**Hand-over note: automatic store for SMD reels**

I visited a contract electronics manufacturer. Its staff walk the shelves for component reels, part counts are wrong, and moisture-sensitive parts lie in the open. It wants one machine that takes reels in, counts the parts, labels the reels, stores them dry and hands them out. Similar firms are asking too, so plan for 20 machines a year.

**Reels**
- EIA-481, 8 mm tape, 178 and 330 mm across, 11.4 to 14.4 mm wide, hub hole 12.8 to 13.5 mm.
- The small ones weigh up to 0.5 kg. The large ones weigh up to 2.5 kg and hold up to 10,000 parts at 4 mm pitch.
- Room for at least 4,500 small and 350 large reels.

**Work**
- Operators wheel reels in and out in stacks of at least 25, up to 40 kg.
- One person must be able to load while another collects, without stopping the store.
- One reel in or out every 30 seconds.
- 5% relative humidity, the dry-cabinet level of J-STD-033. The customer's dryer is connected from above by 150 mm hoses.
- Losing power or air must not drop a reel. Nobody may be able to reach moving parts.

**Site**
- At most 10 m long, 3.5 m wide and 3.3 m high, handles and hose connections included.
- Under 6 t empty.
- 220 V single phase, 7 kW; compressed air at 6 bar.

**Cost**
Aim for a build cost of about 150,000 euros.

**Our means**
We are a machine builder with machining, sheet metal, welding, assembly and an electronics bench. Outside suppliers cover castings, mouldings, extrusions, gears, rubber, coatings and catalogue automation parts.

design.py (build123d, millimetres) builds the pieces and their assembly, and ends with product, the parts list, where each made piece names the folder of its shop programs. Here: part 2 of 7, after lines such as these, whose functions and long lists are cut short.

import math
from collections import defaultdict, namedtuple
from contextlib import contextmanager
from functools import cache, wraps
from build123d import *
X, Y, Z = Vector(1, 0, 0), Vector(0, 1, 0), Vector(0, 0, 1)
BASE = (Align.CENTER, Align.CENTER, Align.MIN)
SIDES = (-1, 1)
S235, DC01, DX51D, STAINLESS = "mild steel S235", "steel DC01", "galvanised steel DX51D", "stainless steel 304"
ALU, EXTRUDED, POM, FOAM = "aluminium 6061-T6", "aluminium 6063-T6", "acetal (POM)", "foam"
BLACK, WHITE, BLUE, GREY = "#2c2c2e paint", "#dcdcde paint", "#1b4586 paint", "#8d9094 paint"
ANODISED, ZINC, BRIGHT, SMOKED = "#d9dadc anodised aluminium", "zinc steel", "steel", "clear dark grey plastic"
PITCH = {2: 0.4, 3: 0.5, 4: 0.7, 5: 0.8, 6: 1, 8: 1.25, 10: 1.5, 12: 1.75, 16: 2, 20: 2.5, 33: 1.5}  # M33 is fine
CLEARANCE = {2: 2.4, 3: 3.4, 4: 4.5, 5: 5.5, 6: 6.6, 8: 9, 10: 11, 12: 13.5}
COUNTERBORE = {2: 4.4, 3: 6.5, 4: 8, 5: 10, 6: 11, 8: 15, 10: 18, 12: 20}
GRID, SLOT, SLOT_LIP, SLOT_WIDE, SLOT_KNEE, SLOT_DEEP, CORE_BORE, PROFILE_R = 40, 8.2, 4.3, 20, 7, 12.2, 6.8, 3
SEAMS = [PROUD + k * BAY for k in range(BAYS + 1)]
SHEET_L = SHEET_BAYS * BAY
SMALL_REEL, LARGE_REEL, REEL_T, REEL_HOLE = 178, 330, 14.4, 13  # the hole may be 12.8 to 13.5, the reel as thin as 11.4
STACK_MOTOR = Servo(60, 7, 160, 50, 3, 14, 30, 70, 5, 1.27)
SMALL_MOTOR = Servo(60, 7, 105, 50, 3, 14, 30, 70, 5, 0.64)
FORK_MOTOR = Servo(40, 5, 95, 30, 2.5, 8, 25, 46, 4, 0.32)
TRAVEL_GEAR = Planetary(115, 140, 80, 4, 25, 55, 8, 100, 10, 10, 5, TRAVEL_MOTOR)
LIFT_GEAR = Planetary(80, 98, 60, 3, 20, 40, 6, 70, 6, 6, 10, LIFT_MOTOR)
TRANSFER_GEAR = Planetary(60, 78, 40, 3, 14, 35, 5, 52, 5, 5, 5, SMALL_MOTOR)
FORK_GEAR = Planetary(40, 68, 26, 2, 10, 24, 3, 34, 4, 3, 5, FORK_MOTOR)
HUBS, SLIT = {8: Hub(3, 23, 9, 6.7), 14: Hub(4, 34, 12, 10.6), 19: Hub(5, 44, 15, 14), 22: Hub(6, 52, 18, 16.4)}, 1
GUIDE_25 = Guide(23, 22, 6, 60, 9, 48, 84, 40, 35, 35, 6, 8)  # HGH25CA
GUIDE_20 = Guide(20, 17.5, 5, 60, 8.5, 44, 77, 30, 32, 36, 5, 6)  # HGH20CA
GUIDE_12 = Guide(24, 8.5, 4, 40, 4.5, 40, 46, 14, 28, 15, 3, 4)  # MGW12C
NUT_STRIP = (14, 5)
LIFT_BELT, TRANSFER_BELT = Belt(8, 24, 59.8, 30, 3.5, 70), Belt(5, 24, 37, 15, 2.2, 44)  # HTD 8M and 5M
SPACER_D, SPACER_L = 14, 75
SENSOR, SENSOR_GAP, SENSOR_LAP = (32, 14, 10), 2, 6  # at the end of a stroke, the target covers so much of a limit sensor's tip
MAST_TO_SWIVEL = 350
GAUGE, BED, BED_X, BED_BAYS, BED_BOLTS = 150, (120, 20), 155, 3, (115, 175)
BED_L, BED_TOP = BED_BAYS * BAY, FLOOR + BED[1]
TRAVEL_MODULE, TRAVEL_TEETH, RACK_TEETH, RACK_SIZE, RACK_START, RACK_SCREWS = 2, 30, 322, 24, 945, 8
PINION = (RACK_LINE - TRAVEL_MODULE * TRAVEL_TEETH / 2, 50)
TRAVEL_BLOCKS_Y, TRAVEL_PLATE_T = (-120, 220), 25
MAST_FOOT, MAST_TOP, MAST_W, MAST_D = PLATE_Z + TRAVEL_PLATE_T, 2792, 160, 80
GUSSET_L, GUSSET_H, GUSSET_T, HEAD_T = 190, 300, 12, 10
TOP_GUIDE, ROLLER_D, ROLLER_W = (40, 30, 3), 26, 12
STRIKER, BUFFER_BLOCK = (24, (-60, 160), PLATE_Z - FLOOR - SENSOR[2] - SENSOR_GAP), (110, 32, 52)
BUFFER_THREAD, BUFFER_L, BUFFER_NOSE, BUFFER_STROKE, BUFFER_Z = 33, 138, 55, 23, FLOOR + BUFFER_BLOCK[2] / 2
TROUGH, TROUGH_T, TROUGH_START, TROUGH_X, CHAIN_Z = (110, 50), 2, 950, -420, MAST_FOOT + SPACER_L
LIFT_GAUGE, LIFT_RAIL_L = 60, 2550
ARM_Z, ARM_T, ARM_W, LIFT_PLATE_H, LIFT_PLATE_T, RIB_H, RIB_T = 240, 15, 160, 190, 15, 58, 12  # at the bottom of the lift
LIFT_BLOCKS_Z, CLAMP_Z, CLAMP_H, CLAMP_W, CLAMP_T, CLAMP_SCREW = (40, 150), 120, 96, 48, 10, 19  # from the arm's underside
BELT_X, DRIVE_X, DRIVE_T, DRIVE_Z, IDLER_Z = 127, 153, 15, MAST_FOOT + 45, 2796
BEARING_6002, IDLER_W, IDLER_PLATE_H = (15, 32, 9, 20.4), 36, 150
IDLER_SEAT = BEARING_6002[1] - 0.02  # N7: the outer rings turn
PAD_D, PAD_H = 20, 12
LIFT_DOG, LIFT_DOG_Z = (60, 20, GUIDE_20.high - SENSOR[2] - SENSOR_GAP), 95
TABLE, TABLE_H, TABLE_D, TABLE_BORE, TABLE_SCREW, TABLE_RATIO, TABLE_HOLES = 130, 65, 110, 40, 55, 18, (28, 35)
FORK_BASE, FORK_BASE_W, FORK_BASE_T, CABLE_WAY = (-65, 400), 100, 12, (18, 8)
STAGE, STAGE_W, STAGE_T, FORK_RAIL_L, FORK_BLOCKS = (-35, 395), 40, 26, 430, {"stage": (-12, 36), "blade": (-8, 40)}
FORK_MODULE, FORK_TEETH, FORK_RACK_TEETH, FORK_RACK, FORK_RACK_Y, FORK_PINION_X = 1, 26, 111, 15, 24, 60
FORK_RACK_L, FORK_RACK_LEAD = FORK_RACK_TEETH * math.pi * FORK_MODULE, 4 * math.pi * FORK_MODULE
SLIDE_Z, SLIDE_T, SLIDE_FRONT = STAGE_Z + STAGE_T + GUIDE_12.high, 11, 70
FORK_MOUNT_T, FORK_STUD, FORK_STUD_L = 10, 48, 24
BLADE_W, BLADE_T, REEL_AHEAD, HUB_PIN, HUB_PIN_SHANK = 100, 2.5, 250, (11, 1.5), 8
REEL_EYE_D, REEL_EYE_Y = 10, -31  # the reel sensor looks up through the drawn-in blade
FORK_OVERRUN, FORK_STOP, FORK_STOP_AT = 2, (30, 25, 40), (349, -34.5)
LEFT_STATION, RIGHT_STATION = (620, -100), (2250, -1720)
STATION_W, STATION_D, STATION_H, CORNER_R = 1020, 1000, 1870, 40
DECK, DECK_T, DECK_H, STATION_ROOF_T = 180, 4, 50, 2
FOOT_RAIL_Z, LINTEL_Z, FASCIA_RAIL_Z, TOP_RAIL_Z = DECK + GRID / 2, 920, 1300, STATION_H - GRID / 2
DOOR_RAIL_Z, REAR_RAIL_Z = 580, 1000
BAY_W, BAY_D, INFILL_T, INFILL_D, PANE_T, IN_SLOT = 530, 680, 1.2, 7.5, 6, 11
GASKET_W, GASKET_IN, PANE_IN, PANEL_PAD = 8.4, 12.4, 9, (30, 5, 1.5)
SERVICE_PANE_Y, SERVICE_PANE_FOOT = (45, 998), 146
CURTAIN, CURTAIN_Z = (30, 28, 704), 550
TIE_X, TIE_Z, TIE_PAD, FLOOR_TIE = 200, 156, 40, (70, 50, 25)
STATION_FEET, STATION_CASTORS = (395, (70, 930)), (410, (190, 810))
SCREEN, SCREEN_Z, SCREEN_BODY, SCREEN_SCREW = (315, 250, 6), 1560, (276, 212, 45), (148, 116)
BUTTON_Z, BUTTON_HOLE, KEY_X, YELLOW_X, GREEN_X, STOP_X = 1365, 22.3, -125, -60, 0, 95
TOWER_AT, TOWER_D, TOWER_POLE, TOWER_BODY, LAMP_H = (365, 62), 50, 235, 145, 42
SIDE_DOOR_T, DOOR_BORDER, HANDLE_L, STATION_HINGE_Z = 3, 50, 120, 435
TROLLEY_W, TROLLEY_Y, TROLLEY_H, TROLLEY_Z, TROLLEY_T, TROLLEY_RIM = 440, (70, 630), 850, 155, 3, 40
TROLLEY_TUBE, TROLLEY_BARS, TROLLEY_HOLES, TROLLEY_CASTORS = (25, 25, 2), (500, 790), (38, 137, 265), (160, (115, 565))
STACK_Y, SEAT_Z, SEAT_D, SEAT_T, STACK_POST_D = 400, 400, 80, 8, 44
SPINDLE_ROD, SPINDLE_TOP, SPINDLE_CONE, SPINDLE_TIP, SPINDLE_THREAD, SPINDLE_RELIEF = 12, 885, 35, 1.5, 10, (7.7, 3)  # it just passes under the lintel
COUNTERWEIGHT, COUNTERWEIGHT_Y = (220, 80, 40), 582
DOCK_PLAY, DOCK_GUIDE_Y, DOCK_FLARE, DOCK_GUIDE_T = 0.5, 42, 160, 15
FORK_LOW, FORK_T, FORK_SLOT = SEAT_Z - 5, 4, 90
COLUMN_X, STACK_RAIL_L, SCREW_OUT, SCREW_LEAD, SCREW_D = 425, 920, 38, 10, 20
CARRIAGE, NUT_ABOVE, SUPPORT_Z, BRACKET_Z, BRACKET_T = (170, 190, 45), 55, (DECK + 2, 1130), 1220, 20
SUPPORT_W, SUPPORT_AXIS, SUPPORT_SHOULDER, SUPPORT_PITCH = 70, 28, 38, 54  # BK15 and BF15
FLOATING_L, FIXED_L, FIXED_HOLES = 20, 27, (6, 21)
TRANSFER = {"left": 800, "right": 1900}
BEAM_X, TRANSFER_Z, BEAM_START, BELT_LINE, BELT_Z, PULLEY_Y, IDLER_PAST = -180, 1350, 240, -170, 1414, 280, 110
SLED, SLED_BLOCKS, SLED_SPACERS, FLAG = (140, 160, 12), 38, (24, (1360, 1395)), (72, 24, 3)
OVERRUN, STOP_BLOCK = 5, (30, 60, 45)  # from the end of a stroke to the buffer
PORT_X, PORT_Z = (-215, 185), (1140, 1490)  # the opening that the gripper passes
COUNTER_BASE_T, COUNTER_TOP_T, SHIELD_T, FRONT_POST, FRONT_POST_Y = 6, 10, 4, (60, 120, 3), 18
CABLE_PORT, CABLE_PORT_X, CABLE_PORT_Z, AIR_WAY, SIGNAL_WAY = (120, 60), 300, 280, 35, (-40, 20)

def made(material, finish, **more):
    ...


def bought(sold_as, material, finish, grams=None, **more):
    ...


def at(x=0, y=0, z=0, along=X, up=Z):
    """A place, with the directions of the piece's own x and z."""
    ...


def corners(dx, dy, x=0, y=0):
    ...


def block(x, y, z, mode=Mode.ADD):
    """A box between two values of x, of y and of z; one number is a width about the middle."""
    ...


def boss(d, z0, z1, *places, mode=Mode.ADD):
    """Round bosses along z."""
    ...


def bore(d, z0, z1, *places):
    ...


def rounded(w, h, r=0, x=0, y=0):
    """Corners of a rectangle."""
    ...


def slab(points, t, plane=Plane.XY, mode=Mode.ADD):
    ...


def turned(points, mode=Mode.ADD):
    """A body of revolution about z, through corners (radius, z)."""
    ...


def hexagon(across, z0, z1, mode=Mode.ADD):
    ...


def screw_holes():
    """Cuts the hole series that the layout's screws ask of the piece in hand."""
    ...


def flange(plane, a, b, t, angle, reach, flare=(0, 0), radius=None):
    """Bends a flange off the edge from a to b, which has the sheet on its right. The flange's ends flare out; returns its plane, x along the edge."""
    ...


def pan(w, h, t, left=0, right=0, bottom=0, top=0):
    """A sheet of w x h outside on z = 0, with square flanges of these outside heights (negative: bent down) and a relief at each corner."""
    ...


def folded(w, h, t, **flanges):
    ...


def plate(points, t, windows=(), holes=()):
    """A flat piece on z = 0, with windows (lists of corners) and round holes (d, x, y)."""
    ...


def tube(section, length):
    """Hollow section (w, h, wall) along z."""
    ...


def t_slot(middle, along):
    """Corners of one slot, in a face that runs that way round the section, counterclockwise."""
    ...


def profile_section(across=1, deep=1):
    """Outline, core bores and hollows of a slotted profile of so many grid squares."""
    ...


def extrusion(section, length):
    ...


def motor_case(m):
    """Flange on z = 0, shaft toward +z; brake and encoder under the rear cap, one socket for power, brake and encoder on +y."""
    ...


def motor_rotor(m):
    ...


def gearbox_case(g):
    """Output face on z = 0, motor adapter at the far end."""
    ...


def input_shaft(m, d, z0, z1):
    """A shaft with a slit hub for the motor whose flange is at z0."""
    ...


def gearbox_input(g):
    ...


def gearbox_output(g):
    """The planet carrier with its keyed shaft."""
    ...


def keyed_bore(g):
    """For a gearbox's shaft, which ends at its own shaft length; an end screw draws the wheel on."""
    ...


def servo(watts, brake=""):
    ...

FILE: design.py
@bought(servo(200), "aluminium", BLACK, 850)
def make_small_motor():
    return motor_case(SMALL_MOTOR)


@bought(servo(200), "steel", "steel", 250)
def make_small_rotor():
    return motor_rotor(SMALL_MOTOR)


@bought(servo(100), "aluminium", BLACK, 400)
def make_fork_motor():
    return motor_case(FORK_MOTOR)


@bought(servo(100), "steel", "steel", 100)
def make_fork_rotor():
    return motor_rotor(FORK_MOTOR)


def planetary(g):
    return f"planetary gearbox {g.d}, {g.ratio}:1"


@bought(planetary(TRAVEL_GEAR), "steel", "steel", 4800)
def make_travel_gearbox():
    return gearbox_case(TRAVEL_GEAR)


@bought(planetary(TRAVEL_GEAR), "steel", "steel", 400)
def make_travel_sun_shaft():
    return gearbox_input(TRAVEL_GEAR)


@bought(planetary(TRAVEL_GEAR), "steel", "steel", 1100)
def make_travel_carrier():
    return gearbox_output(TRAVEL_GEAR)


@bought(planetary(LIFT_GEAR), "steel", "steel", 1600)
def make_lift_gearbox():
    return gearbox_case(LIFT_GEAR)


@bought(planetary(LIFT_GEAR), "steel", "steel", 200)
def make_lift_sun_shaft():
    return gearbox_input(LIFT_GEAR)


@bought(planetary(LIFT_GEAR), "steel", "steel", 400)
def make_lift_carrier():
    return gearbox_output(LIFT_GEAR)


@bought(planetary(TRANSFER_GEAR), "steel", "steel", 680)
def make_transfer_gearbox():
    return gearbox_case(TRANSFER_GEAR)


@bought(planetary(TRANSFER_GEAR), "steel", "steel", 80)
def make_transfer_sun_shaft():
    return gearbox_input(TRANSFER_GEAR)


@bought(planetary(TRANSFER_GEAR), "steel", "steel", 170)
def make_transfer_carrier():
    return gearbox_output(TRANSFER_GEAR)


@bought(planetary(FORK_GEAR), "steel", "steel", 270)
def make_fork_gearbox():
    return gearbox_case(FORK_GEAR)


@bought(planetary(FORK_GEAR), "steel", "steel", 25)
def make_fork_sun_shaft():
    return gearbox_input(FORK_GEAR)


@bought(planetary(FORK_GEAR), "steel", "steel", 60)
def make_fork_carrier():
    return gearbox_output(FORK_GEAR)


def rail_section(g, play=0):
    w, h = g.rail_w / 2 + play, g.rail_h
    half = [(w, 0), (w, 0.3 * h), (w - 0.14 * h, 0.44 * h), (w - 0.14 * h, 0.6 * h), (w, 0.74 * h), (w, h + play)]
    return half + [(-y, z) for y, z in half[::-1]]


def rail_holes(g, length):
    count = int((length - 20) // g.pitch)
    return [(length - count * g.pitch) / 2 + k * g.pitch for k in range(count + 1)]


def rail_screws(g, length):
    """Every second hole carries a screw, and so does the last."""
    holes = rail_holes(g, length)
    return holes[:-1:2] + holes[-1:]


def guide_rail(g, length):
    """Along x from 0, standing on z = 0."""
    with BuildPart() as part:
        slab(rail_section(g), length, Plane.YZ)
        with Locations(*[(x, 0, g.rail_h) for x in rail_holes(g, length)]):
            CounterBoreHole(CLEARANCE[g.bolt] / 2, COUNTERBORE[g.bolt] / 2, g.sink, g.rail_h)
    return part.part


def guide_block(g):
    """Ball block with end caps and wipers; z = 0 is the foot of its rail."""
    with BuildPart() as part:
        block(0.7 * g.block_l, g.block_w, (0.3 * g.rail_h, g.high))
        block(g.block_l, g.block_w - 1, (0.3 * g.rail_h, g.high - 1))
        slab(rail_section(g, 0.05), g.block_l, Plane.YZ.offset(-g.block_l / 2), Mode.SUBTRACT)
        screw_holes()
    return part.part


def nut_strip(length):
    with BuildPart() as part:
        block((0, length), NUT_STRIP[0], (-NUT_STRIP[1], 0))
        screw_holes()
    return part.part


def toothed_wheel(b, z):
    """A flanged pulley whose belt runs at z."""
    w = b.width / 2 + 1
    boss(b.outside, z - w, z + w)
    with Locations((0, 0, z)), PolarLocations(b.outside / 2, b.teeth):
        Box(0.8 * b.pitch, 0.55 * b.pitch, 2 * w, mode=Mode.SUBTRACT)
    boss(b.flange, z - w - 2, z - w)
    boss(b.flange, z + w, z + w + 2)


def belt_loop(b, span):
    """Drawn without its teeth, from a pulley at the origin to one at x = span."""
    with BuildPart() as part:
        with BuildSketch(), Locations((span / 2, 0)):
            SlotCenterToCenter(span, b.outside + 2 * b.thick)
            SlotCenterToCenter(span, b.outside, mode=Mode.SUBTRACT)
        extrude(amount=b.width / 2, both=True)
    return part.part


def pitch_radius(b):
    return b.teeth * b.pitch / (2 * math.pi)


def spur_teeth(module, teeth):
    """Outline of a 20 degree involute wheel, with a tooth on +x."""
    r, involute = module * teeth / 2, lambda a: math.tan(a) - a
    base, points = r * math.cos(math.radians(20)), []
    half = lambda radius: (math.pi / 2 - 0.12) / teeth + involute(math.radians(20)) - involute(math.acos(min(base / radius, 1)))
    radii = [r - 1.25 * module, base, r, r + module / 2, r + module]
    for k in range(teeth):
        for radius, s in [(q, -1) for q in radii] + [(q, 1) for q in radii[::-1]]:
            angle = 2 * math.pi * k / teeth + s * half(radius)
            points.append((radius * math.cos(angle), radius * math.sin(angle)))
    return points


def rack_teeth(module, teeth, back):
    """Outline of a rack: pitch line on y = 0, teeth toward +y, the middle of a gap at each end."""
    p, lean = math.pi * module, math.tan(math.radians(20)) * module
    half, points = p / 4 - 0.06 * module, [(teeth * p, -1.25 * module), (teeth * p, -back), (0, -back), (0, -1.25 * module)]
    for k in range(teeth):
        x = (k + 0.5) * p
        points += [(x - half - 1.25 * lean, -1.25 * module), (x - half + lean, module), (x + half - lean, module), (x + half + 1.25 * lean, -1.25 * module)]
    return points


def sleeve(d, hole, length):
    with BuildPart() as part:
        turned([(hole / 2, 0), (d / 2 - 0.5, 0), (d / 2, 0.5), (d / 2, length - 0.5), (d / 2 - 0.5, length), (hole / 2, length)])
    return part.part


@made(ALU, ANODISED)
def make_spacer():
    return sleeve(SPACER_D, CLEARANCE[6], SPACER_L)


@bought("inductive limit sensor 24 V PNP, range 4 mm on all metals", "plastic", "#e8b400 plastic", 15)
def make_limit_sensor():
    """It senses at its tip, toward +x."""
    with BuildPart() as part:
        slab(rounded(*SENSOR[:2], 2), SENSOR[2])
        screw_holes()
    return part.part


@bought("laser light sensor 24 V PNP with background suppression, range 500 mm", "plastic", "black plastic", 15)
def make_reel_sensor():
    with BuildPart() as part:
        slab(rounded(*SENSOR[:2], 2), SENSOR[2])
        bore(7, SENSOR[2] - 1, SENSOR[2], (SENSOR[0] / 2 - SENSOR_LAP, 0))
        screw_holes()
    return part.part


# ---------------------------------------------------------------- crane: track


def bed():
    with BuildPart() as part:
        block(BED[0], (0, BED_L), (0, BED[1]))
        screw_holes()
    return part.part


@made(S235, BRIGHT)
def make_rail_bed():
    return bed()


@made(S235, BRIGHT)
def make_front_rack_bed():
    return bed()


@made(S235, BRIGHT)
def make_middle_rack_bed():
    return bed()


@made(S235, BRIGHT)
def make_rear_rack_bed():
    return bed()


@bought("linear guide HGH25", "steel", "steel", 6900)
def make_travel_rail():
    return guide_rail(GUIDE_25, BED_L)


@bought("linear guide HGH25", "steel", "steel", 510)
def make_travel_block():
    return guide_block(GUIDE_25)


@bought("rack and pinion set, module 2", "steel", "blackened steel", 8200)
def make_travel_rack():
    with BuildPart() as part:
        slab(rack_teeth(TRAVEL_MODULE, RACK_TEETH, RACK_SIZE - TRAVEL_MODULE), RACK_SIZE)
        screw_holes()
    return part.part


PINION_FACE = MAST_FOOT - BED_TOP - 1


@bought("rack and pinion set, module 2", "steel", "steel", 620)
def make_travel_pinion():
    with BuildPart() as part:
        slab(spur_teeth(TRAVEL_MODULE, TRAVEL_TEETH), RACK_SIZE, Plane.XY.offset(PINION_FACE - RACK_SIZE))
        boss(45, 14, PINION_FACE - RACK_SIZE)
        keyed_bore(TRAVEL_GEAR)
    return part.part


@made(S235, GREY)
def make_top_guide():
    return tube(TOP_GUIDE, BED_L)


@made(ALU, ANODISED)
def make_buffer_block():
    return plate(rounded(BUFFER_BLOCK[0], BUFFER_BLOCK[2], 4, y=BUFFER_BLOCK[2] / 2), BUFFER_BLOCK[1])


@bought(f"hydraulic safety shock absorber M{BUFFER_THREAD} x {PITCH[BUFFER_THREAD]}, stroke {BUFFER_STROKE}, 310 J", "steel", "blackened steel", 510,
        threads=[{"male": True, "d": BUFFER_THREAD, "pitch": PITCH[BUFFER_THREAD], "from": [0, 0, -BUFFER_NOSE], "to": [0, 0, -BUFFER_L]}])
def make_shock_absorber():
    """It stops the crane from full speed."""
    with BuildPart() as part:
        r, head = BUFFER_THREAD / 2, BUFFER_STROKE - BUFFER_NOSE
        turned([(0, 0), (12.5, 0), (12.5, head), (5, head), (5, -BUFFER_NOSE), (r, -BUFFER_NOSE), (r, -BUFFER_L), (0, -BUFFER_L)])
    return part.part


@made(DX51D, ZINC)
def make_cable_trough():
    return folded(TROUGH[0], SHEET_L - 2, TROUGH_T, left=TROUGH[1], right=TROUGH[1])


# ---------------------------------------------------------------- crane: travel carriage and mast


@made(ALU, ANODISED)
def make_travel_plate():
    left, right, (front, rear) = PINION[0] - 69, GAUGE + 40, (TRAVEL_BLOCKS_Y[0] - 43, TRAVEL_BLOCKS_Y[1] + 43)
    return plate([(-right, front, 15), (right, front, 15), (right, rear, 15), (left, rear, 15), (left, -18, 15)], TRAVEL_PLATE_T, holes=[(TRAVEL_GEAR.pilot + 0.05, *PINION)])


@made(ALU, ANODISED)
def make_striker():
    with BuildPart() as part:
        block(STRIKER[0], STRIKER[1], (0, STRIKER[2]))
        screw_holes()
    return part.part


@made(EXTRUDED, ANODISED)
def make_mast():
    return extrusion(profile_section(MAST_W // GRID, MAST_D // GRID), MAST_TOP - MAST_FOOT)


@made(ALU, ANODISED)
def make_mast_gusset():
    return plate([(0, 0), (GUSSET_L, 0), (GUSSET_L, 40, 10), (MAST_D, GUSSET_H, 10), (0, GUSSET_H, 5)], GUSSET_T)


@made(ALU, ANODISED)
def make_mast_head():
    return plate(rounded(MAST_W, MAST_D + 55, 6, y=(MAST_D - 55) / 2), HEAD_T)


ROLLER = "track roller KR26 with stud"


@bought(ROLLER, "steel", "steel", 30, threads=[{"male": True, "d": 10, "pitch": 1.5, "from": [0, 0, 0], "to": [0, 0, 1 - HEAD_T]}])
def make_roller_stud():
    with BuildPart() as part:
        turned([(0, 1 - HEAD_T), (5, 1 - HEAD_T), (5, 0), (9, 0), (9, 12), (7, 12), (7, 12.2 + ROLLER_W), (9, 12.2 + ROLLER_W), (9, 14 + ROLLER_W), (0, 14 + ROLLER_W)])
        hexagon(5, ROLLER_W + 9, ROLLER_W + 14, Mode.SUBTRACT)
    return part.part


@bought(ROLLER, "steel", "steel", 35)
def make_roller_ring():
    return sleeve(ROLLER_D, 14.1, ROLLER_W)


@made(DX51D, ZINC)
def make_chain_bracket():
    return plate(rounded(PINION[0] + 20 - TROUGH_X + 40, 60, 8, x=(PINION[0] + 20 + TROUGH_X - 40) / 2), 4)


@made(DX51D, ZINC)
def make_chain_guide():
    return folded(60, 960, TROUGH_T, left=35)


@bought("rubber buffer 20 x 12 with M6 stud", "rubber NR", "black rubber", 12, threads=[{"male": True, "d": 6, "pitch": 1, "from": [0, 0, 0], "to": [0, 0, -9]}])
def make_rubber_buffer():
    with BuildPart() as part:
        turned([(0, -9), (3, -9), (3, 0), (PAD_D / 2, 0), (PAD_D / 2 - 2, PAD_H), (0, PAD_H)])
    return part.part


# ---------------------------------------------------------------- crane: lift


@bought("linear guide HGH20", "steel", "steel", 5600)
def make_lift_rail():
    return guide_rail(GUIDE_20, LIFT_RAIL_L)


@bought("linear guide HGH20", "steel", "steel", 300)
def make_lift_block():
    return guide_block(GUIDE_20)


@made(S235, BRIGHT)
def make_mast_nut_strip():
    return nut_strip(LIFT_RAIL_L)


@made(ALU, ANODISED)
def make_lift_drive_plate():
    z = DRIVE_Z - MAST_FOOT
    return plate([(-50, -z), (50, -z), (50, 50, 12), (-50, 50, 12)], DRIVE_T, holes=[(LIFT_GEAR.pilot + 0.05, 0, 0)])


LIFT_BELT_OUT = DRIVE_X + DRIVE_T - BELT_X  # from the gearbox's face


@bought("timing pulley 24-8M-30, bore 20", "steel", "steel", 640)
def make_lift_pulley():
    with BuildPart() as part:
        toothed_wheel(LIFT_BELT, LIFT_BELT_OUT)
        boss(40, 6, LIFT_BELT_OUT - IDLER_W / 2)
        keyed_bore(LIFT_GEAR)
    return part.part


@bought("open timing belt HTD 8M-30, steel cord", "TPU", "black rubber", 1000)
def make_lift_belt():
    return belt_loop(LIFT_BELT, IDLER_Z - DRIVE_Z)


@made(ALU, ANODISED)
def make_idler_plate():
    return plate(rounded(MAST_D, IDLER_PLATE_H, 6, y=30 - IDLER_PLATE_H / 2), GUSSET_T)


IDLER_SHOULDER = BELT_X - IDLER_W / 2 - MAST_W / 2 - GUSSET_T


@made("steel C45", "blackened steel")
def make_idler_axle():
    with BuildPart() as part:
        r, end = BEARING_6002[0] / 2, IDLER_SHOULDER + IDLER_W - 0.5
        turned([(4.5, 0), (13.5, 0), (14, 0.5), (14, IDLER_SHOULDER - 4), (10, IDLER_SHOULDER - 2), (10, IDLER_SHOULDER), (r, IDLER_SHOULDER), (r, end - 0.5), (r - 0.5, end), (4.5, end)])
    return part.part


@made(ALU, ANODISED)
def make_idler_pulley():
    with BuildPart() as part:
        r, rim, seat, wide = LIFT_BELT.outside / 2, LIFT_BELT.flange / 2, IDLER_SEAT / 2, BEARING_6002[2]
        half = [(seat - 2, wide), (seat, wide), (seat, 0.5), (seat + 0.5, 0), (rim, 0), (rim, 2), (r, 2)]
        turned(half + [(q, IDLER_W - z) for q, z in half[::-1]])
    return part.part


@made("steel C45", "blackened steel")
def make_idler_spacer():
    return sleeve(20, BEARING_6002[0] + 0.1, IDLER_W - 2 * BEARING_6002[2])


@made("steel C45", "blackened steel")
def make_idler_cap():
    return sleeve(20, CLEARANCE[8], 4)


def ring(d, hole, width):
    with BuildPart() as part:
        boss(d, 0, width)
        bore(hole, 0, width)
    return part.part


@bought("BEARING 6002", "steel", "steel")
def make_bearing_inner_ring():
    return ring(BEARING_6002[3], BEARING_6002[0], BEARING_6002[2])


@bought("BEARING 6002", "steel", "steel")
def make_bearing_outer_ring():
    return ring(BEARING_6002[1], BEARING_6002[3] + 0.1, BEARING_6002[2])


@made(ALU, ANODISED)
def make_lift_plate():
    right, notch = BELT_X + CLAMP_W / 2, CLAMP_Z - CLAMP_H / 2 - 5
    return plate([(-92, 0, 5), (92, 0, 5), (92, notch - 50, 8), (right, notch, 8), (right, LIFT_PLATE_H, 8), (-145, LIFT_PLATE_H, 8), (-145, LIFT_PLATE_H - 50, 8), (-92, 60, 8)], LIFT_PLATE_T)


@made(ALU, ANODISED)
def make_lift_dog():
    """The target of both limit sensors."""
    return plate(rounded(*LIFT_DOG[:2]), LIFT_DOG[2])


BELT_FRONT = MAST_D / 2 - LIFT_BELT.outside / 2 - LIFT_BELT.thick


@made(ALU, ANODISED)
def make_lift_belt_block():
    return plate(rounded(CLAMP_W, CLAMP_H, 3), GUIDE_20.high + BELT_FRONT)


@bought("toothed clamping plate 8M-30, 12 teeth", "aluminium", ANODISED, 110)
def make_lift_belt_clamp():
    return plate(rounded(CLAMP_W, CLAMP_H), CLAMP_T)


ARM_L = MAST_TO_SWIVEL - GUIDE_20.high - LIFT_PLATE_T  # from the lift plate to the swivel


@made(ALU, ANODISED)
def make_lift_arm():
    w = ARM_W / 2
    return plate([(-w, -75, 20), (w, -75, 20), (w, ARM_L), (-w, ARM_L)], ARM_T, [rounded(80, 130, 15, y=200)], [(TABLE_BORE + 4, 0, 0)])


@made(ALU, ANODISED)
def make_arm_rib():
    return plate([(0, 0), (ARM_L - 75, 0), (ARM_L - 75, 22, 5), (40, RIB_H, 20), (0, RIB_H)], RIB_T)


# ---------------------------------------------------------------- crane: swivel and fork

SWIVEL_UNIT = f"hollow rotary table {TABLE}, right-angle reducer {TABLE_RATIO}:1 with crossed roller bearing"
TABLE_NECK, TABLE_AXIS = TABLE / 2 + 30, 31  # the motor's flange, and its height


@bought(SWIVEL_UNIT, "aluminium", ANODISED, 1900)
def make_swivel_case():
    with BuildPart() as part:
        m = SMALL_MOTOR
        slab(rounded(TABLE, TABLE, 8), 14)
        boss(TABLE - 4, 14, TABLE_H - 12)
        block(m.flange, (40, TABLE_NECK), (1, 2 * TABLE_AXIS - 1))
        bore(TABLE_D + 1, TABLE_H - 12, TABLE_H)
        bore(TABLE_BORE + 10.2, 0, TABLE_H)
        bore(TABLE_D - 20 + 0.2, 19.9, 42.1)
        with Locations(at(0, TABLE_NECK, TABLE_AXIS, X, -Y)):
            Cylinder(m.pilot / 2 + 0.03, m.pilot_h + 0.5, align=BASE, mode=Mode.SUBTRACT)
            Cylinder(HUBS[m.shaft].d / 2 + 0.5, m.pilot_h + 1.1 + HUBS[m.shaft].long, align=BASE, mode=Mode.SUBTRACT)
            Cylinder(12.1, TABLE_NECK - TABLE_D / 2 + 14, align=BASE, mode=Mode.SUBTRACT)
        screw_holes()
    return part.part


@bought(SWIVEL_UNIT, "steel", "steel", 900)
def make_swivel_table():
    with BuildPart() as part:
        boss(TABLE_D, TABLE_H - 11.5, TABLE_H)
        boss(TABLE_BORE + 10, 2, TABLE_H)
        boss(TABLE_D - 20, 20, 42)
        bore(TABLE_BORE, 0, TABLE_H)
        screw_holes()
    return part.part


@bought(SWIVEL_UNIT, "steel", "steel", 110)
def make_swivel_pinion():
    return input_shaft(SMALL_MOTOR, 24, 0, TABLE_NECK - TABLE_D / 2 + 9.5)


@made(ALU, ANODISED)
def make_fork_base():
    with BuildPart() as part:
        w, (rear, front) = FORK_BASE_W / 2, FORK_BASE
        slab([(rear, -w, 20), (front, -w, 6), (front, FORK_RACK_Y + FORK_RACK + 2, 6), (130, FORK_RACK_Y + FORK_RACK + 2, 30), (60, w, 30), (rear, w, 20)], FORK_BASE_T)
        block(CABLE_WAY[0], 2 * w, (0, CABLE_WAY[1]), Mode.SUBTRACT)  # cable way from the hollow table
        screw_holes()
    return part.part


@bought("linear guide MGW12", "steel", "steel", 640)
def make_fork_rail():
    return guide_rail(GUIDE_12, FORK_RAIL_L)


@bought("linear guide MGW12", "steel", "steel", 70)
def make_fork_block():
    return guide_block(GUIDE_12)


@made(ALU, ANODISED)
def make_fork_stage():
    return plate(rounded(STAGE[1] - STAGE[0], STAGE_W, 3, sum(STAGE) / 2), STAGE_T)


@made(ALU, ANODISED)
def make_fork_motor_plate():
    return plate(rounded(2 * FORK_STUD + 20, 44, 6), FORK_MOUNT_T, holes=[(FORK_GEAR.pilot + 0.05, 0, 0)])


@made(ALU, ANODISED)
def make_fork_stud():
    return sleeve(SPACER_D, CLEARANCE[5], FORK_STUD_L)


@made(ALU, ANODISED)
def make_fork_stop():
    """It has a buffer at each end; two studs on the stage meet them while the pinion is still in both racks."""
    return plate(rounded(*FORK_STOP[:2]), FORK_STOP[2])


@bought("rack and pinion set, module 1", "steel", "blackened steel", 560)
def make_fork_rack():
    with BuildPart() as part:
        slab(rack_teeth(FORK_MODULE, FORK_RACK_TEETH, FORK_RACK - FORK_MODULE), FORK_RACK)
        screw_holes()
    return part.part


FORK_PINION_FACE = STAGE_W / 2 + FORK_STUD_L + FORK_MOUNT_T - FORK_RACK_Y - 1


@bought("rack and pinion set, module 1", "steel", "steel", 55)
def make_fork_pinion():
    with BuildPart() as part:
        slab(spur_teeth(FORK_MODULE, FORK_TEETH), FORK_RACK - 2, Plane.XY.offset(FORK_PINION_FACE - FORK_RACK + 2))
        boss(20, 4, FORK_PINION_FACE - FORK_RACK + 2)
        keyed_bore(FORK_GEAR)
    return part.part


@made(ALU, ANODISED)
def make_fork_slide():
    tail, side = FORK_PINION_X + FORK_RACK_LEAD - FORK_RACK_L, FORK_RACK_Y + FORK_RACK
    return plate([(SLIDE_FRONT, -side, 5), (SLIDE_FRONT, side + 1, 5), (tail, side + 1, 4), (tail, FORK_RACK_Y - 2, 4), (-90, FORK_RACK_Y - 2, 20), (-40, -side, 10)], SLIDE_T)


@made(STAINLESS, "stainless steel")
def make_fork_blade():
    w, tip = BLADE_W / 2, REEL_AHEAD + 70
    return plate([(0, -38, 5), (SLIDE_FRONT, -38, 20), (SLIDE_FRONT + 40, -w, 20), (tip, -w, 30), (tip, w, 30), (SLIDE_FRONT + 40, w, 20), (SLIDE_FRONT, 38, 20), (0, 38, 5)], BLADE_T, holes=[(HUB_PIN_SHANK + 0.3, REEL_AHEAD, 0), (REEL_EYE_D, REEL_AHEAD, REEL_EYE_Y)])


@made(STAINLESS, "stainless steel")
def make_hub_pin():
    """It stands in the reel's hub hole, and is low enough to pass between two reels in a magazine."""
    with BuildPart() as part:
        r, high, shank = HUB_PIN[0] / 2, HUB_PIN[1], HUB_PIN_SHANK / 2
        turned([(0, 1 - BLADE_T), (shank, 1 - BLADE_T), (shank, 0), (r, 0), (r, high - 0.5), (r - 0.5, high), (0, high)])
    return part.part


def reel(d, hub):
    """EIA-481, for 8 mm tape, wound nearly full."""
    with BuildPart() as part:
        r, pack, t = d / 2, d / 2 - 8, 2.5
        turned([(REEL_HOLE / 2, 0), (r, 0), (r, t), (pack, t), (pack, REEL_T - t), (r, REEL_T - t), (r, REEL_T), (REEL_HOLE / 2, REEL_T)])
        with Locations((0, 0, REEL_T)), PolarLocations((hub / 2 + pack) / 2, 3):
            Box(pack - hub / 2 - 12, d / 7, 2 * t, mode=Mode.SUBTRACT)
    return part.part


@bought("7 inch component reel", "PS", "#e9e9e4 plastic", 150, prop=True)
def make_small_reel():
    return reel(SMALL_REEL, 60)


@bought("13 inch component reel", "PS", "#2f5fae plastic", 650, prop=True)
def make_large_reel():
    return reel(LARGE_REEL, 100)


# ---------------------------------------------------------------- stations: frame and panels

FRONT_SPAN, SIDE_SPAN, REAR_SPAN = STATION_W - 4 * GRID, STATION_D - 3 * GRID, STATION_W - 2 * GRID
NARROW_W = (FRONT_SPAN - BAY_W) / 2 - GRID


@made(S235, WHITE)
def make_station_base():
    with BuildPart() as part:
        t, x, y0, y1 = DECK_T, STATION_W / 2 - 2 * DECK_T, 2 * DECK_T, STATION_D - 2 * DECK_T
        slab([(-x, y0), (-BAY_W / 2, y0), (-BAY_W / 2, BAY_D, 20), (BAY_W / 2, BAY_D, 20), (BAY_W / 2, y0), (x, y0), (x, y1), (-x, y1)], t)
        bore(2 * t, 0, t, *corners(x, (y1 - y0) / 2, 0, STATION_D / 2))
        for a, b in (((-x, y0 + t), (-x, y1 - t)), ((t - x, y1), (x - t, y1)), ((x, y1 - t), (x, y0 + t)), ((x - t, y0), (BAY_W / 2, y0)), ((-BAY_W / 2, y0), (t - x, y0))):
            flange(Plane.XY, a, b, t, -90, DECK_H - 2 * t)
        bore(17, 0, t, *[(s * STATION_FEET[0], y) for s in SIDES for y in STATION_FEET[1]])
        screw_holes()
    return part.part


@bought("levelling foot M16 x 190, pad 80", "steel", ZINC, 480, threads=[{"male": True, "d": 16, "pitch": 2, "from": [0, 0, 40], "to": [0, 0, 205]}])
def make_station_foot():
    with BuildPart() as part:
        turned([(0, 0), (40, 0), (40, 7), (14, 24), (8, 26), (8, 205), (0, 205)])
        hexagon(19, 26, 38)
    return part.part


@bought("ISO4032 M16", "steel", ZINC)
def make_foot_nut():
    with BuildPart() as part:
        hexagon(24, 0, 14.8)
        bore(16, 0, 14.8)
    return part.part


def castor_fork(wheel, high, wide):
    """Plate on z = 0, swivel head and fork below."""
    with BuildPart() as part:
        slab(rounded(76, 76, 6), 3, Plane.XY.offset(-3))
        boss(52, -16, -3)
        axle = wheel / 2 - high
        slab([(-24, -16), (24, -16), (CASTOR_TRAIL + 12, axle - 12, 10), (CASTOR_TRAIL - 12, axle - 12, 10)], wide + 7, Plane.YZ.offset(-wide / 2 - 3.5))
        block(wide + 1, 200, (-high, -20), Mode.SUBTRACT)
        with Locations(at(0, CASTOR_TRAIL, axle, Y, X)):
            Cylinder(5, wide + 12)
        screw_holes()
    return part.part


CASTOR_TRAIL, CASTOR_SCREW, TROLLEY_WHEEL, STATION_WHEEL = 25, 29, (125, TROLLEY_Z, 30), (75, 105, 34)


@bought("swivel castor 125, antistatic", "steel", ZINC, 420)
def make_trolley_castor():
    return castor_fork(*TROLLEY_WHEEL)


@bought("swivel castor 125, antistatic", "PP", "#9a9c9f plastic", 330)
def make_trolley_wheel():
    return sleeve(TROLLEY_WHEEL[0], 10.1, TROLLEY_WHEEL[2])


@bought("transport castor 75", "steel", BLACK, 380)
def make_station_castor():
    return castor_fork(*STATION_WHEEL)


@bought("transport castor 75", "PA6", "black plastic", 140)
def make_station_wheel():
    return sleeve(STATION_WHEEL[0], 10.1, STATION_WHEEL[2])


def corner_section():
    """Two grid squares joined by the rounded corner, whose sharp point would be the origin."""
    g, half, r = GRID, GRID / 2, PROFILE_R
    points = [(0, 0, CORNER_R), *t_slot((g + half, 0), X), (2 * g, 0, r), *t_slot((2 * g, half), Y), (2 * g, g, r), *t_slot((g + half, g), -X), (g, g, 1),
              *t_slot((g, g + half), Y), (g, 2 * g, r), *t_slot((half, 2 * g), -X), (0, 2 * g, r), *t_slot((0, g + half), -Y)]
    return points, [(g + half, half), (half, g + half)], [[(4, 4, CORNER_R - 4), (g + 6, 4, 2), (g + 6, g - 4, 2), (g - 4, g - 4, 2), (g - 4, g + 6, 2), (4, g + 6, 2)]]


def profile(length):
    return extrusion(profile_section(), length)


@made(EXTRUDED, ANODISED)
def make_left_corner_post():
    return extrusion(corner_section(), STATION_H - DECK)


@made(EXTRUDED, ANODISED)
def make_right_corner_post():
    return extrusion(corner_section(), STATION_H - DECK)


@made(EXTRUDED, ANODISED)
def make_rear_post():
    return profile(STATION_H - DECK)


@made(EXTRUDED, ANODISED)
def make_bay_post():
    return profile(LINTEL_Z - GRID / 2 - DECK)


@made(EXTRUDED, ANODISED)
def make_front_rail():
    return profile(FRONT_SPAN)


@made(EXTRUDED, ANODISED)
def make_short_rail():
    return profile(NARROW_W)


@made(EXTRUDED, ANODISED)
def make_side_rail():
    return profile(SIDE_SPAN)


@made(EXTRUDED, ANODISED)
def make_rear_rail():
    return profile(REAR_SPAN)


@made(EXTRUDED, ANODISED)
def make_hanger_rail():
    return profile(STATION_D - 2 * GRID)


def between(z0, z1):
    """Height of a panel in the slots of two rails."""
    return z1 - z0 - GRID + SLOT_DEEP + IN_SLOT


def seated(z0, z1):
    """Height of that panel's middle: it stands on the floor of the lower slot."""
    return (z0 + z1 + IN_SLOT - SLOT_DEEP) / 2


def infill(span, z0, z1, windows=(), holes=()):
    """A shallow pan whose rim sits in the slots; windows and holes are placed by their height above the floor."""
    with BuildPart() as part:
        pan(span + 2 * IN_SLOT, between(z0, z1), INFILL_T, left=INFILL_D, right=INFILL_D, bottom=INFILL_D, top=INFILL_D)
        for w, h, x, z in windows:
            slab(rounded(w, h, 4, x, z - seated(z0, z1)), INFILL_D, mode=Mode.SUBTRACT)
        for x in holes:
            bore(BUTTON_HOLE, 0, INFILL_T, (-x, BUTTON_Z - seated(z0, z1)))
        screw_holes()
    return part.part


@made(DC01, WHITE)
def make_fascia():
    return infill(FRONT_SPAN, FASCIA_RAIL_Z, TOP_RAIL_Z, [(SCREEN_BODY[0] + 4, SCREEN_BODY[1] + 4, 0, SCREEN_Z)], (KEY_X, YELLOW_X, GREEN_X, STOP_X))

@made(DC01, WHITE)
def make_narrow_panel():
    return infill(NARROW_W, FOOT_RAIL_Z, LINTEL_Z)


@made(DC01, WHITE)
def make_side_panel():
    return infill(SIDE_SPAN, FOOT_RAIL_Z, DOOR_RAIL_Z)


@made(DC01, GREY)
def make_lower_rear_panel():
    return infill(REAR_SPAN, FOOT_RAIL_Z, REAR_RAIL_Z, [(*CABLE_PORT, CABLE_PORT_X, CABLE_PORT_Z)])


@made(DC01, GREY)
def make_upper_rear_panel():
    """Its port is open at the foot, so that it drops over the transfer beam."""
    return infill(REAR_SPAN, REAR_RAIL_Z, TOP_RAIL_Z, [(PORT_X[1] - PORT_X[0], PORT_Z[1] - REAR_RAIL_Z, sum(PORT_X) / 2, (PORT_Z[1] + REAR_RAIL_Z) / 2)])


@bought("self-adhesive EPDM pad 30 x 5 x 1.5", "rubber EPDM", "black rubber")
def make_panel_pad():
    """On a panel's rim, it takes up the play in the slot."""
    with BuildPart() as part:
        block(*PANEL_PAD[:2], (0, PANEL_PAD[2]))
    return part.part


FRONT_WINDOW, LOWER_WINDOW, UPPER_WINDOW = (FRONT_SPAN, LINTEL_Z, FASCIA_RAIL_Z), (SIDE_SPAN, FOOT_RAIL_Z, LINTEL_Z), (SIDE_SPAN, LINTEL_Z, TOP_RAIL_Z)


def pane_outline(span, z0, z1):
    return rounded(span + 2 * PANE_IN, z1 - z0 - GRID + 2 * PANE_IN, 3)


def gasket(span, z0, z1):
    """A rubber channel that is wound round the pane's edge, and fills the slot."""
    with BuildPart() as part:
        lip = (GASKET_W - PANE_T) / 2
        slab(rounded(span + 2 * GASKET_IN, z1 - z0 - GRID + 2 * GASKET_IN, 6), GASKET_W, Plane.XY.offset(-lip))
        slab(rounded(span, z1 - z0 - GRID), GASKET_W, Plane.XY.offset(-lip), Mode.SUBTRACT)
        slab(pane_outline(span, z0, z1), PANE_T, mode=Mode.SUBTRACT)
    return part.part


@made("PC", SMOKED)
def make_front_window():
    return plate(pane_outline(*FRONT_WINDOW), PANE_T)


@made("PC", SMOKED)
def make_lower_side_window():
    return plate(pane_outline(*LOWER_WINDOW), PANE_T)


@made("PC", SMOKED)
def make_upper_side_window():
    return plate(pane_outline(*UPPER_WINDOW), PANE_T)


GASKET = "glazing channel for 6 mm panes in slot 8, by the metre"


@bought(GASKET + ", 2.5 m", "rubber EPDM", "black rubber")
def make_front_gasket():
    return gasket(*FRONT_WINDOW)


@bought(GASKET + ", 3.2 m", "rubber EPDM", "black rubber")
def make_lower_side_gasket():
    return gasket(*LOWER_WINDOW)


@bought(GASKET + ", 3.7 m", "rubber EPDM", "black rubber")
def make_upper_side_gasket():
    return gasket(*UPPER_WINDOW)


@made("PC", SMOKED)
def make_service_pane():
    """The left station's side toward the aisle. It is screwed on, and comes off into the cabinet."""
    return plate(rounded(SERVICE_PANE_Y[1] - SERVICE_PANE_Y[0], STATION_H - SERVICE_PANE_FOOT, 5, sum(SERVICE_PANE_Y) / 2, (STATION_H + SERVICE_PANE_FOOT) / 2), PANE_T)


@made(S235, WHITE)
def make_tie_pad():
    return plate(rounded(TIE_PAD, TIE_PAD), FRONT_POST_Y - SHIELD_T)


@made(S235, ZINC)
def make_floor_tie():
    return plate(rounded(*FLOOR_TIE[:2]), FLOOR_TIE[2])


@made(DC01, WHITE)
def make_station_roof():
    x = STATION_W / 2 - 1
    return plate([(-x, 1, CORNER_R), (x, 1, CORNER_R), (x, STATION_D - 1, 3), (-x, STATION_D - 1, 3)], STATION_ROOF_T, holes=[(16.5, *TOWER_AT)])


LEAF_W, LEAF_H, LEAF_Z = SIDE_SPAN / 2 - 4, TOP_RAIL_Z - DOOR_RAIL_Z - GRID - 6, (TOP_RAIL_Z + DOOR_RAIL_Z) / 2


@made(S235, WHITE)
def make_station_door():
    return plate(rounded(LEAF_W, LEAF_H, 2), SIDE_DOOR_T, [rounded(LEAF_W - 2 * DOOR_BORDER, LEAF_H - 2 * DOOR_BORDER, 4)])


@made("PC", SMOKED)
def make_door_pane():
    return plate(rounded(LEAF_W - 2 * DOOR_BORDER + 24, LEAF_H - 2 * DOOR_BORDER + 24, 3), 4)


@bought("bow handle 120", "aluminium", ANODISED, 70)
def make_door_handle():
    with BuildPart() as part:
        x = HANDLE_L / 2
        slab([(-x - 6, 0), (6 - x, 0), (6 - x, 28, 6), (x - 6, 28, 6), (x - 6, 0), (x + 6, 0), (x + 6, 38, 14), (-x - 6, 38, 14)], 14, Plane.XZ.offset(-7))
        screw_holes()
    return part.part


BUTT_HINGE, KNUCKLE_D = "butt hinge 70 x 50 for slot 8", 12


@bought(BUTT_HINGE, "zinc", ANODISED, 55)
def make_fixed_hinge_leaf():
    with BuildPart() as part:
        block((-36, -7), 50, (0, 5))
        with Locations(at(0, 0, KNUCKLE_D / 2 + 1, X, Y)):
            Cylinder(KNUCKLE_D / 2, 50)
            Box(9, 5, 50, align=(Align.MAX, Align.MIN, Align.CENTER))
            Cylinder(KNUCKLE_D / 2 + 1.5, 24.2, mode=Mode.SUBTRACT)
            Cylinder(2.5, 50)
        screw_holes()
    return part.part


@bought(BUTT_HINGE, "zinc", ANODISED, 45)
def make_moving_hinge_leaf():
    with BuildPart() as part:
        block((7, 34), 50, (0, 5))
        with Locations(at(0, 0, KNUCKLE_D / 2 + 1, X, Y)):
            Cylinder(KNUCKLE_D / 2, 24)
            Box(9, 5, 24, align=(Align.MIN, Align.MIN, Align.CENTER))
            Cylinder(2.55, 24, mode=Mode.SUBTRACT)
        screw_holes()
    return part.part


@bought("magnetic door catch with safety switch, 24 V, two channels", "plastic", "black plastic", 120)
def make_door_catch():
    with BuildPart() as part:
        block(70, (-17, 17), (0, 26))
        screw_holes()
    return part.part


# ---------------------------------------------------------------- stations: controls


@bought("panel PC with 15 inch touch screen, 24 V 30 W", "aluminium", "#343436 plastic", 3200)
def make_touch_screen():
    with BuildPart() as part:
        slab(rounded(*SCREEN[:2], 5), SCREEN[2])
        block(SCREEN[0] - 12, SCREEN[1] - 22, (SCREEN[2] - 0.5, SCREEN[2]), Mode.SUBTRACT)
        block(*SCREEN_BODY[:2], (-SCREEN_BODY[2], 0))
        screw_holes()
    return part.part


BUTTON_THREAD = [{"male": True, "d": 22, "pitch": 1, "from": [0, 0, -1], "to": [0, 0, -14]}]


def operator(head):
    """For a 22 mm hole to IEC 60947-5-1; its contact block is behind the thread."""
    with BuildPart() as part:
        turned([(0, -14), (11, -14), (11, 0), *head])
        block(14, 14, (-42, -14))
    return part.part


@bought("key switch 22 mm, 24 V", "plastic", "black plastic", 45, threads=BUTTON_THREAD)
def make_key_switch():
    with BuildPart() as part:
        add(operator([(14, 0), (14, 6), (10, 8), (0, 8)]))
        block(2, 11, (4, 8), Mode.SUBTRACT)
    return part.part


@bought("push button 22 mm, yellow, 24 V", "plastic", "#e6cf3a plastic", 35, threads=BUTTON_THREAD)
def make_yellow_button():
    return operator([(15, 0), (15, 9), (12, 10), (12, 12), (0, 13)])


@bought("push button 22 mm, green, 24 V", "plastic", "#4fb52c plastic", 35, threads=BUTTON_THREAD)
def make_green_button():
    return operator([(15, 0), (15, 9), (12, 10), (12, 12), (0, 13)])


@bought("emergency stop button 22 mm, two NC contacts, 24 V", "plastic", "#c41a10 plastic", 70, threads=BUTTON_THREAD)
def make_emergency_stop():
    return operator([(15, 0), (15, 14), (12, 16), (12, 22), (20, 24), (20, 32), (13, 37), (0, 38)])


@bought("emergency stop guard ring 70", "plastic", "#e8c21a plastic", 20)
def make_stop_guard():
    with BuildPart() as part:
        turned([(11.2, 0), (35, 0), (35, 3), (30, 14), (27, 14), (25, 2), (11.2, 2)])
    return part.part


@bought("ring nut M22 x 1", "plastic", "black plastic", 3, threads=[{"male": False, "d": 22, "pitch": 1, "from": [0, 0, 0], "to": [0, 0, 6]}])
def make_ring_nut():
    return ring(29, 22, 6)


@bought("safety light curtain bar, sender or receiver, type 4, 14 mm, 700 high, 24 V, two channels", "aluminium", ANODISED, 620)
def make_light_curtain():
    with BuildPart() as part:
        block(CURTAIN[0], CURTAIN[2], (0, CURTAIN[1]))
        block((CURTAIN[0] / 2 - 1, CURTAIN[0] / 2), CURTAIN[2] - 12, (8, CURTAIN[1] - 8), Mode.SUBTRACT)
        screw_holes()
    return part.part


TOWER = "signal tower 50 on a pole, LED 24 V 3 W, red, green and amber"


@bought(TOWER, "aluminium", GREY, 380, threads=[{"male": True, "d": 16, "pitch": 2, "from": [0, 0, 0], "to": [0, 0, -22]}])
def make_tower_body():
    with BuildPart() as part:
        r, top = TOWER_D / 2, TOWER_POLE + TOWER_BODY
        turned([(4.5, -22), (8, -22), (8, 0), (22, 0), (22, 6), (13, 12), (11, 55), (7, 60), (7, TOWER_POLE), (r, TOWER_POLE), (r, top), (0, top), (0, TOWER_POLE), (4.5, TOWER_POLE)])
    return part.part


def lamp(edge=0.5):
    with BuildPart() as part:
        r = TOWER_D / 2
        turned([(0, 0), (r - 0.5, 0), (r, 0.5), (r, LAMP_H - edge), (r - edge, LAMP_H), (0, LAMP_H)])
    return part.part


@bought(TOWER, "PC", "#e6cf3a plastic", 45)
def make_amber_lamp():
    return lamp()


@bought(TOWER, "PC", "#55c21e plastic", 45)
def make_green_lamp():
    return lamp()


@bought(TOWER, "PC", "#cc1410 plastic", 50)
def make_red_lamp():
    return lamp(3)


# ---------------------------------------------------------------- trolley

TROLLEY_D, BAR = TROLLEY_Y[1] - TROLLEY_Y[0], TROLLEY_TUBE[0]
TROLLEY_TOP, UPRIGHT_X = TROLLEY_Z + TROLLEY_T, TROLLEY_W / 2 - 2 * TROLLEY_T - BAR / 2 - 1
BAR_L, END_PANEL_Z = 2 * UPRIGHT_X - BAR, (TROLLEY_TOP + 2, TROLLEY_BARS[1] + BAR / 2)
TROLLEY_GREY = "#c4c5c7 paint"


@made(S235, TROLLEY_GREY)
def make_trolley_deck():
    return folded(TROLLEY_W, TROLLEY_D, TROLLEY_T, left=TROLLEY_RIM, right=TROLLEY_RIM, bottom=TROLLEY_RIM, top=TROLLEY_RIM)


@made(S235, TROLLEY_GREY)
def make_trolley_upright():
    return tube(TROLLEY_TUBE, TROLLEY_H - TROLLEY_TOP - TROLLEY_T)


@made(S235, TROLLEY_GREY)
def make_trolley_bar():
    return tube(TROLLEY_TUBE, BAR_L)


@made(S235, TROLLEY_GREY)
def make_trolley_foot_bar():
    return tube(TROLLEY_TUBE, BAR_L)


@made(S235, TROLLEY_GREY)
def make_trolley_gusset():
    return plate([(0, 0), (50, 0), (50, 8), (8, 50), (0, 50)], TROLLEY_T)


@made(DC01, TROLLEY_GREY)
def make_trolley_end_panel():
    d, pitch, z = TROLLEY_HOLES
    return plate(rounded(2 * UPRIGHT_X + BAR, END_PANEL_Z[1] - END_PANEL_Z[0] - TROLLEY_T, 3, y=(sum(END_PANEL_Z) + TROLLEY_T) / 2), 2, holes=[(d, k * pitch, z) for k in (-1, 0, 1)])


STACK_POST_L, SPINDLE_IN = SEAT_Z - SEAT_T - TROLLEY_TOP, 20


@made(ALU, ANODISED, threads=[{"male": False, "d": SPINDLE_THREAD, "pitch": PITCH[SPINDLE_THREAD], "from": [0, 0, STACK_POST_L], "to": [0, 0, STACK_POST_L - SPINDLE_IN - 4]}])
def make_stack_post():
    with BuildPart() as part:
        boss(STACK_POST_D, 0, STACK_POST_L)
        screw_holes()
    return part.part


@made(POM, "black plastic")
def make_stack_seat():
    with BuildPart() as part:
        add(sleeve(SEAT_D, SPINDLE_ROD + 0.5, SEAT_T))
        screw_holes()
    return part.part


SPINDLE_ROD_L = SPINDLE_TOP - SEAT_Z + SEAT_T + SPINDLE_IN


@made(STAINLESS, "stainless steel", threads=[{"male": True, "d": SPINDLE_THREAD, "pitch": PITCH[SPINDLE_THREAD], "from": [0, 0, 0], "to": [0, 0, SPINDLE_IN - SPINDLE_RELIEF[1]]}])
def make_stack_spindle():
    """Its long point catches a reel that lies 5 off the middle; its shoulder seats on the post."""
    with BuildPart() as part:
        r, stud, neck, relief = SPINDLE_ROD / 2, SPINDLE_THREAD / 2, SPINDLE_RELIEF[0] / 2, SPINDLE_IN - SPINDLE_RELIEF[1]
        turned([(0, 0), (stud - 1, 0), (stud, 1), (stud, relief), (neck, relief), (neck, SPINDLE_IN), (r, SPINDLE_IN),
                (r, SPINDLE_ROD_L - SPINDLE_CONE), (SPINDLE_TIP / 2, SPINDLE_ROD_L), (0, SPINDLE_ROD_L)])
    return part.part


@made(S235, ZINC)
def make_counterweight():
    """It keeps the empty trolley from tipping toward its handle."""
    return plate(rounded(*COUNTERWEIGHT[:2]), COUNTERWEIGHT[2])


@made(POM, "black plastic")
def make_dock_guide():
    """Its flare begins at the bay post."""
    x, mouth, back, front, rear = TROLLEY_W / 2 + DOCK_PLAY, BAY_W / 2, BAY_W / 2 + 32, DOCK_GUIDE_Y, TROLLEY_Y[1]
    return plate([(mouth, front, 2), (back, front, 4), (back, rear, 4), (x, rear, 4), (x, front + DOCK_FLARE, 40)], DOCK_GUIDE_T)


@bought("holding magnet 24 V 4 W, 300 N, with dock sensor and foot", "steel", ZINC, 650)
def make_dock_magnet():
    with BuildPart() as part:
        block(70, (20, 95), (0, 8))
        block(60, (0, 45), (-18, 22))
        screw_holes()
    return part.part


# ---------------------------------------------------------------- stack lift


@made(EXTRUDED, ANODISED)
def make_lift_column():
    return extrusion(profile_section(MAST_W // GRID, 1), STATION_H - DECK)


@bought("linear guide HGH20", "steel", "steel", 2030)
def make_stack_rail():
    return guide_rail(GUIDE_20, STACK_RAIL_L)


@made(S235, BRIGHT)
def make_stack_nut_strip():
    return nut_strip(STACK_RAIL_L)


NUT_HOUSING = (62, 40, 2 * (SCREW_OUT - SENSOR[2] - SENSOR_GAP))  # it is the target of both limit sensors
CHANNEL = (74, SCREW_OUT + NUT_HOUSING[2] / 2 - GUIDE_20.high)


@made(ALU, ANODISED)
def make_stack_carriage():
    with BuildPart() as part:
        block(CARRIAGE[0], CARRIAGE[1], (0, CARRIAGE[2]))
        block(CHANNEL[0], CARRIAGE[1], (0, CHANNEL[1]), Mode.SUBTRACT)
        screw_holes()
    return part.part


FORK_ROOT, FORK_WIDE = COLUMN_X - GUIDE_20.high, CARRIAGE[0] + 2 * FORK_T


@made(STAINLESS, "stainless steel")
def make_stack_fork():
    """A plate with a slot for the trolley's post, and two cheeks that grip the carriage."""
    with BuildPart() as part:
        t, y, slot, tip, end = FORK_T, FORK_WIDE / 2 - 2 * FORK_T, FORK_SLOT / 2, -115, FORK_ROOT - CARRIAGE[2] - 2
        slab([(tip, -y, 15), (-slot, -y, 10), (-slot, slot, slot - 1), (slot, slot, slot - 1), (slot, -y, 10), (end, -y), (end, y), (tip, y)], t)
        for a, b in (((end, -y), (slot + 20, -y)), ((tip, y), (end, y))):
            cheek, long = flange(Plane.XY, a, b, t, -90, 18), abs(a[0] - b[0])
            shape = [(0, 18), (0, 6), (-CARRIAGE[2], 6), (-CARRIAGE[2], 125, 6), (20, 125, 20), (250, 18)]
            slab([(u if a[1] < 0 else long - u, *rest) for u, *rest in shape], t, cheek)
        screw_holes()
    return part.part


BALL_SCREW, SCREW_TOP = f"ball screw {SCREW_D} x {SCREW_LEAD} with nut and housing", BRACKET_Z - 34
SCREW_FOOT = SUPPORT_Z[0] + 4


@bought(BALL_SCREW, "steel", "steel", 2200)
def make_ball_screw():
    with BuildPart() as part:
        r, low, high = SCREW_D / 2, SUPPORT_Z[0] + FLOATING_L + 0.5 - SCREW_FOOT, SUPPORT_Z[1] - 3 - SCREW_FOOT
        turned([(0, 0), (7.5, 0), (7.5, low), (r, low), (r, high), (7.5, high), (7.5, high + 42), (6, high + 42), (6, SCREW_TOP - SCREW_FOOT), (0, SCREW_TOP - SCREW_FOOT)])
    return part.part


@bought(BALL_SCREW, "steel", "steel", 620)
def make_ball_nut():
    with BuildPart() as part:
        block(NUT_HOUSING[0], NUT_HOUSING[2], NUT_HOUSING[1])
        boss(NUT_HOUSING[2] - 2, -NUT_HOUSING[1] / 2 - 12, NUT_HOUSING[1] / 2 + 10)
        bore(SCREW_D + 0.1, -40, 40)
        screw_holes()
    return part.part


def screw_support(long, seat):
    """Its foot lies on y = -SUPPORT_AXIS."""
    with BuildPart() as part:
        half = [(SUPPORT_W / 2, -SUPPORT_AXIS), (SUPPORT_W / 2, SUPPORT_SHOULDER - SUPPORT_AXIS), (20, SUPPORT_SHOULDER - SUPPORT_AXIS), (20, 20)]
        slab(half + [(-x, y) for x, y in half[::-1]], long)
        bore(seat, 0, long)
        screw_holes()
    return part.part


FIXED_END = "fixed support BK15 with angular-contact pair and lock nut"


@bought(FIXED_END, "steel", "blackened steel", 480)
def make_fixed_support():
    return screw_support(FIXED_L, 21.1)


@bought(FIXED_END, "steel", "steel", 70)
def make_support_inner_ring():
    with BuildPart() as part:
        turned([(7.5, -3), (12, -3), (12, -0.1), (10.5, -0.1), (10.5, 27.1), (12, 27.1), (12, 37), (7.5, 37)])
    return part.part


@bought("floating support BF15 with ball bearing", "steel", "blackened steel", 390)
def make_floating_support():
    return screw_support(FLOATING_L, 15.06)


SUPPORT_PLATE_T = SCREW_OUT - SUPPORT_AXIS


@made(S235, ZINC)
def make_support_plate():
    """It has the holes of BK15 and BF15, and two for the column's slots."""
    return plate(rounded(SUPPORT_W + 2, 60, 4, y=20), SUPPORT_PLATE_T)


@bought("clamping shaft coupling 34 x 40, bores 12 and 14", "aluminium", "#c0281e anodised aluminium", 60)
def make_coupling():
    with BuildPart() as part:
        r = HUBS[STACK_MOTOR.shaft].d / 2
        turned([(6, 0), (r, 0), (r, 40), (7, 40), (7, 17), (6, 17)])
        block((0, r), SLIT, (0, 40), Mode.SUBTRACT)
        screw_holes()
    return part.part


@made(ALU, ANODISED)
def make_stack_motor_bracket():
    y = -SCREW_OUT
    return plate([(-72, y), (72, y), (72, y + 15, 3), (36, y + 15, 8), (36, 34, 5), (-36, 34, 5), (-36, y + 15, 8), (-72, y + 15, 3)], BRACKET_T, holes=[(STACK_MOTOR.pilot + 0.05, 0, 0)])


# ---------------------------------------------------------------- transfer and gripper

NEST_Y = {"left": LEFT_STATION[1] + STACK_Y + TRANSFER["left"], "right": RIGHT_STATION[1] + STACK_Y + TRANSFER["right"]}
STAND_Y = {"left": SEAMS[2] - 5, "right": SEAMS[1] - 5}
BEAM_END = {"left": STAND_Y["left"] - LEFT_STATION[1], "right": STAND_Y["right"] - RIGHT_STATION[1]}
STOP_AT = SLED[0] / 2 + OVERRUN + PAD_H  # from the sled's middle, at an end of its stroke, to the stop block
SLED_L = 2 * STOP_AT - 2  # rail beyond the stroke


@made(EXTRUDED, ANODISED)
def make_left_transfer_beam():
    return extrusion(profile_section(1, 2), BEAM_END["left"] - BEAM_START)
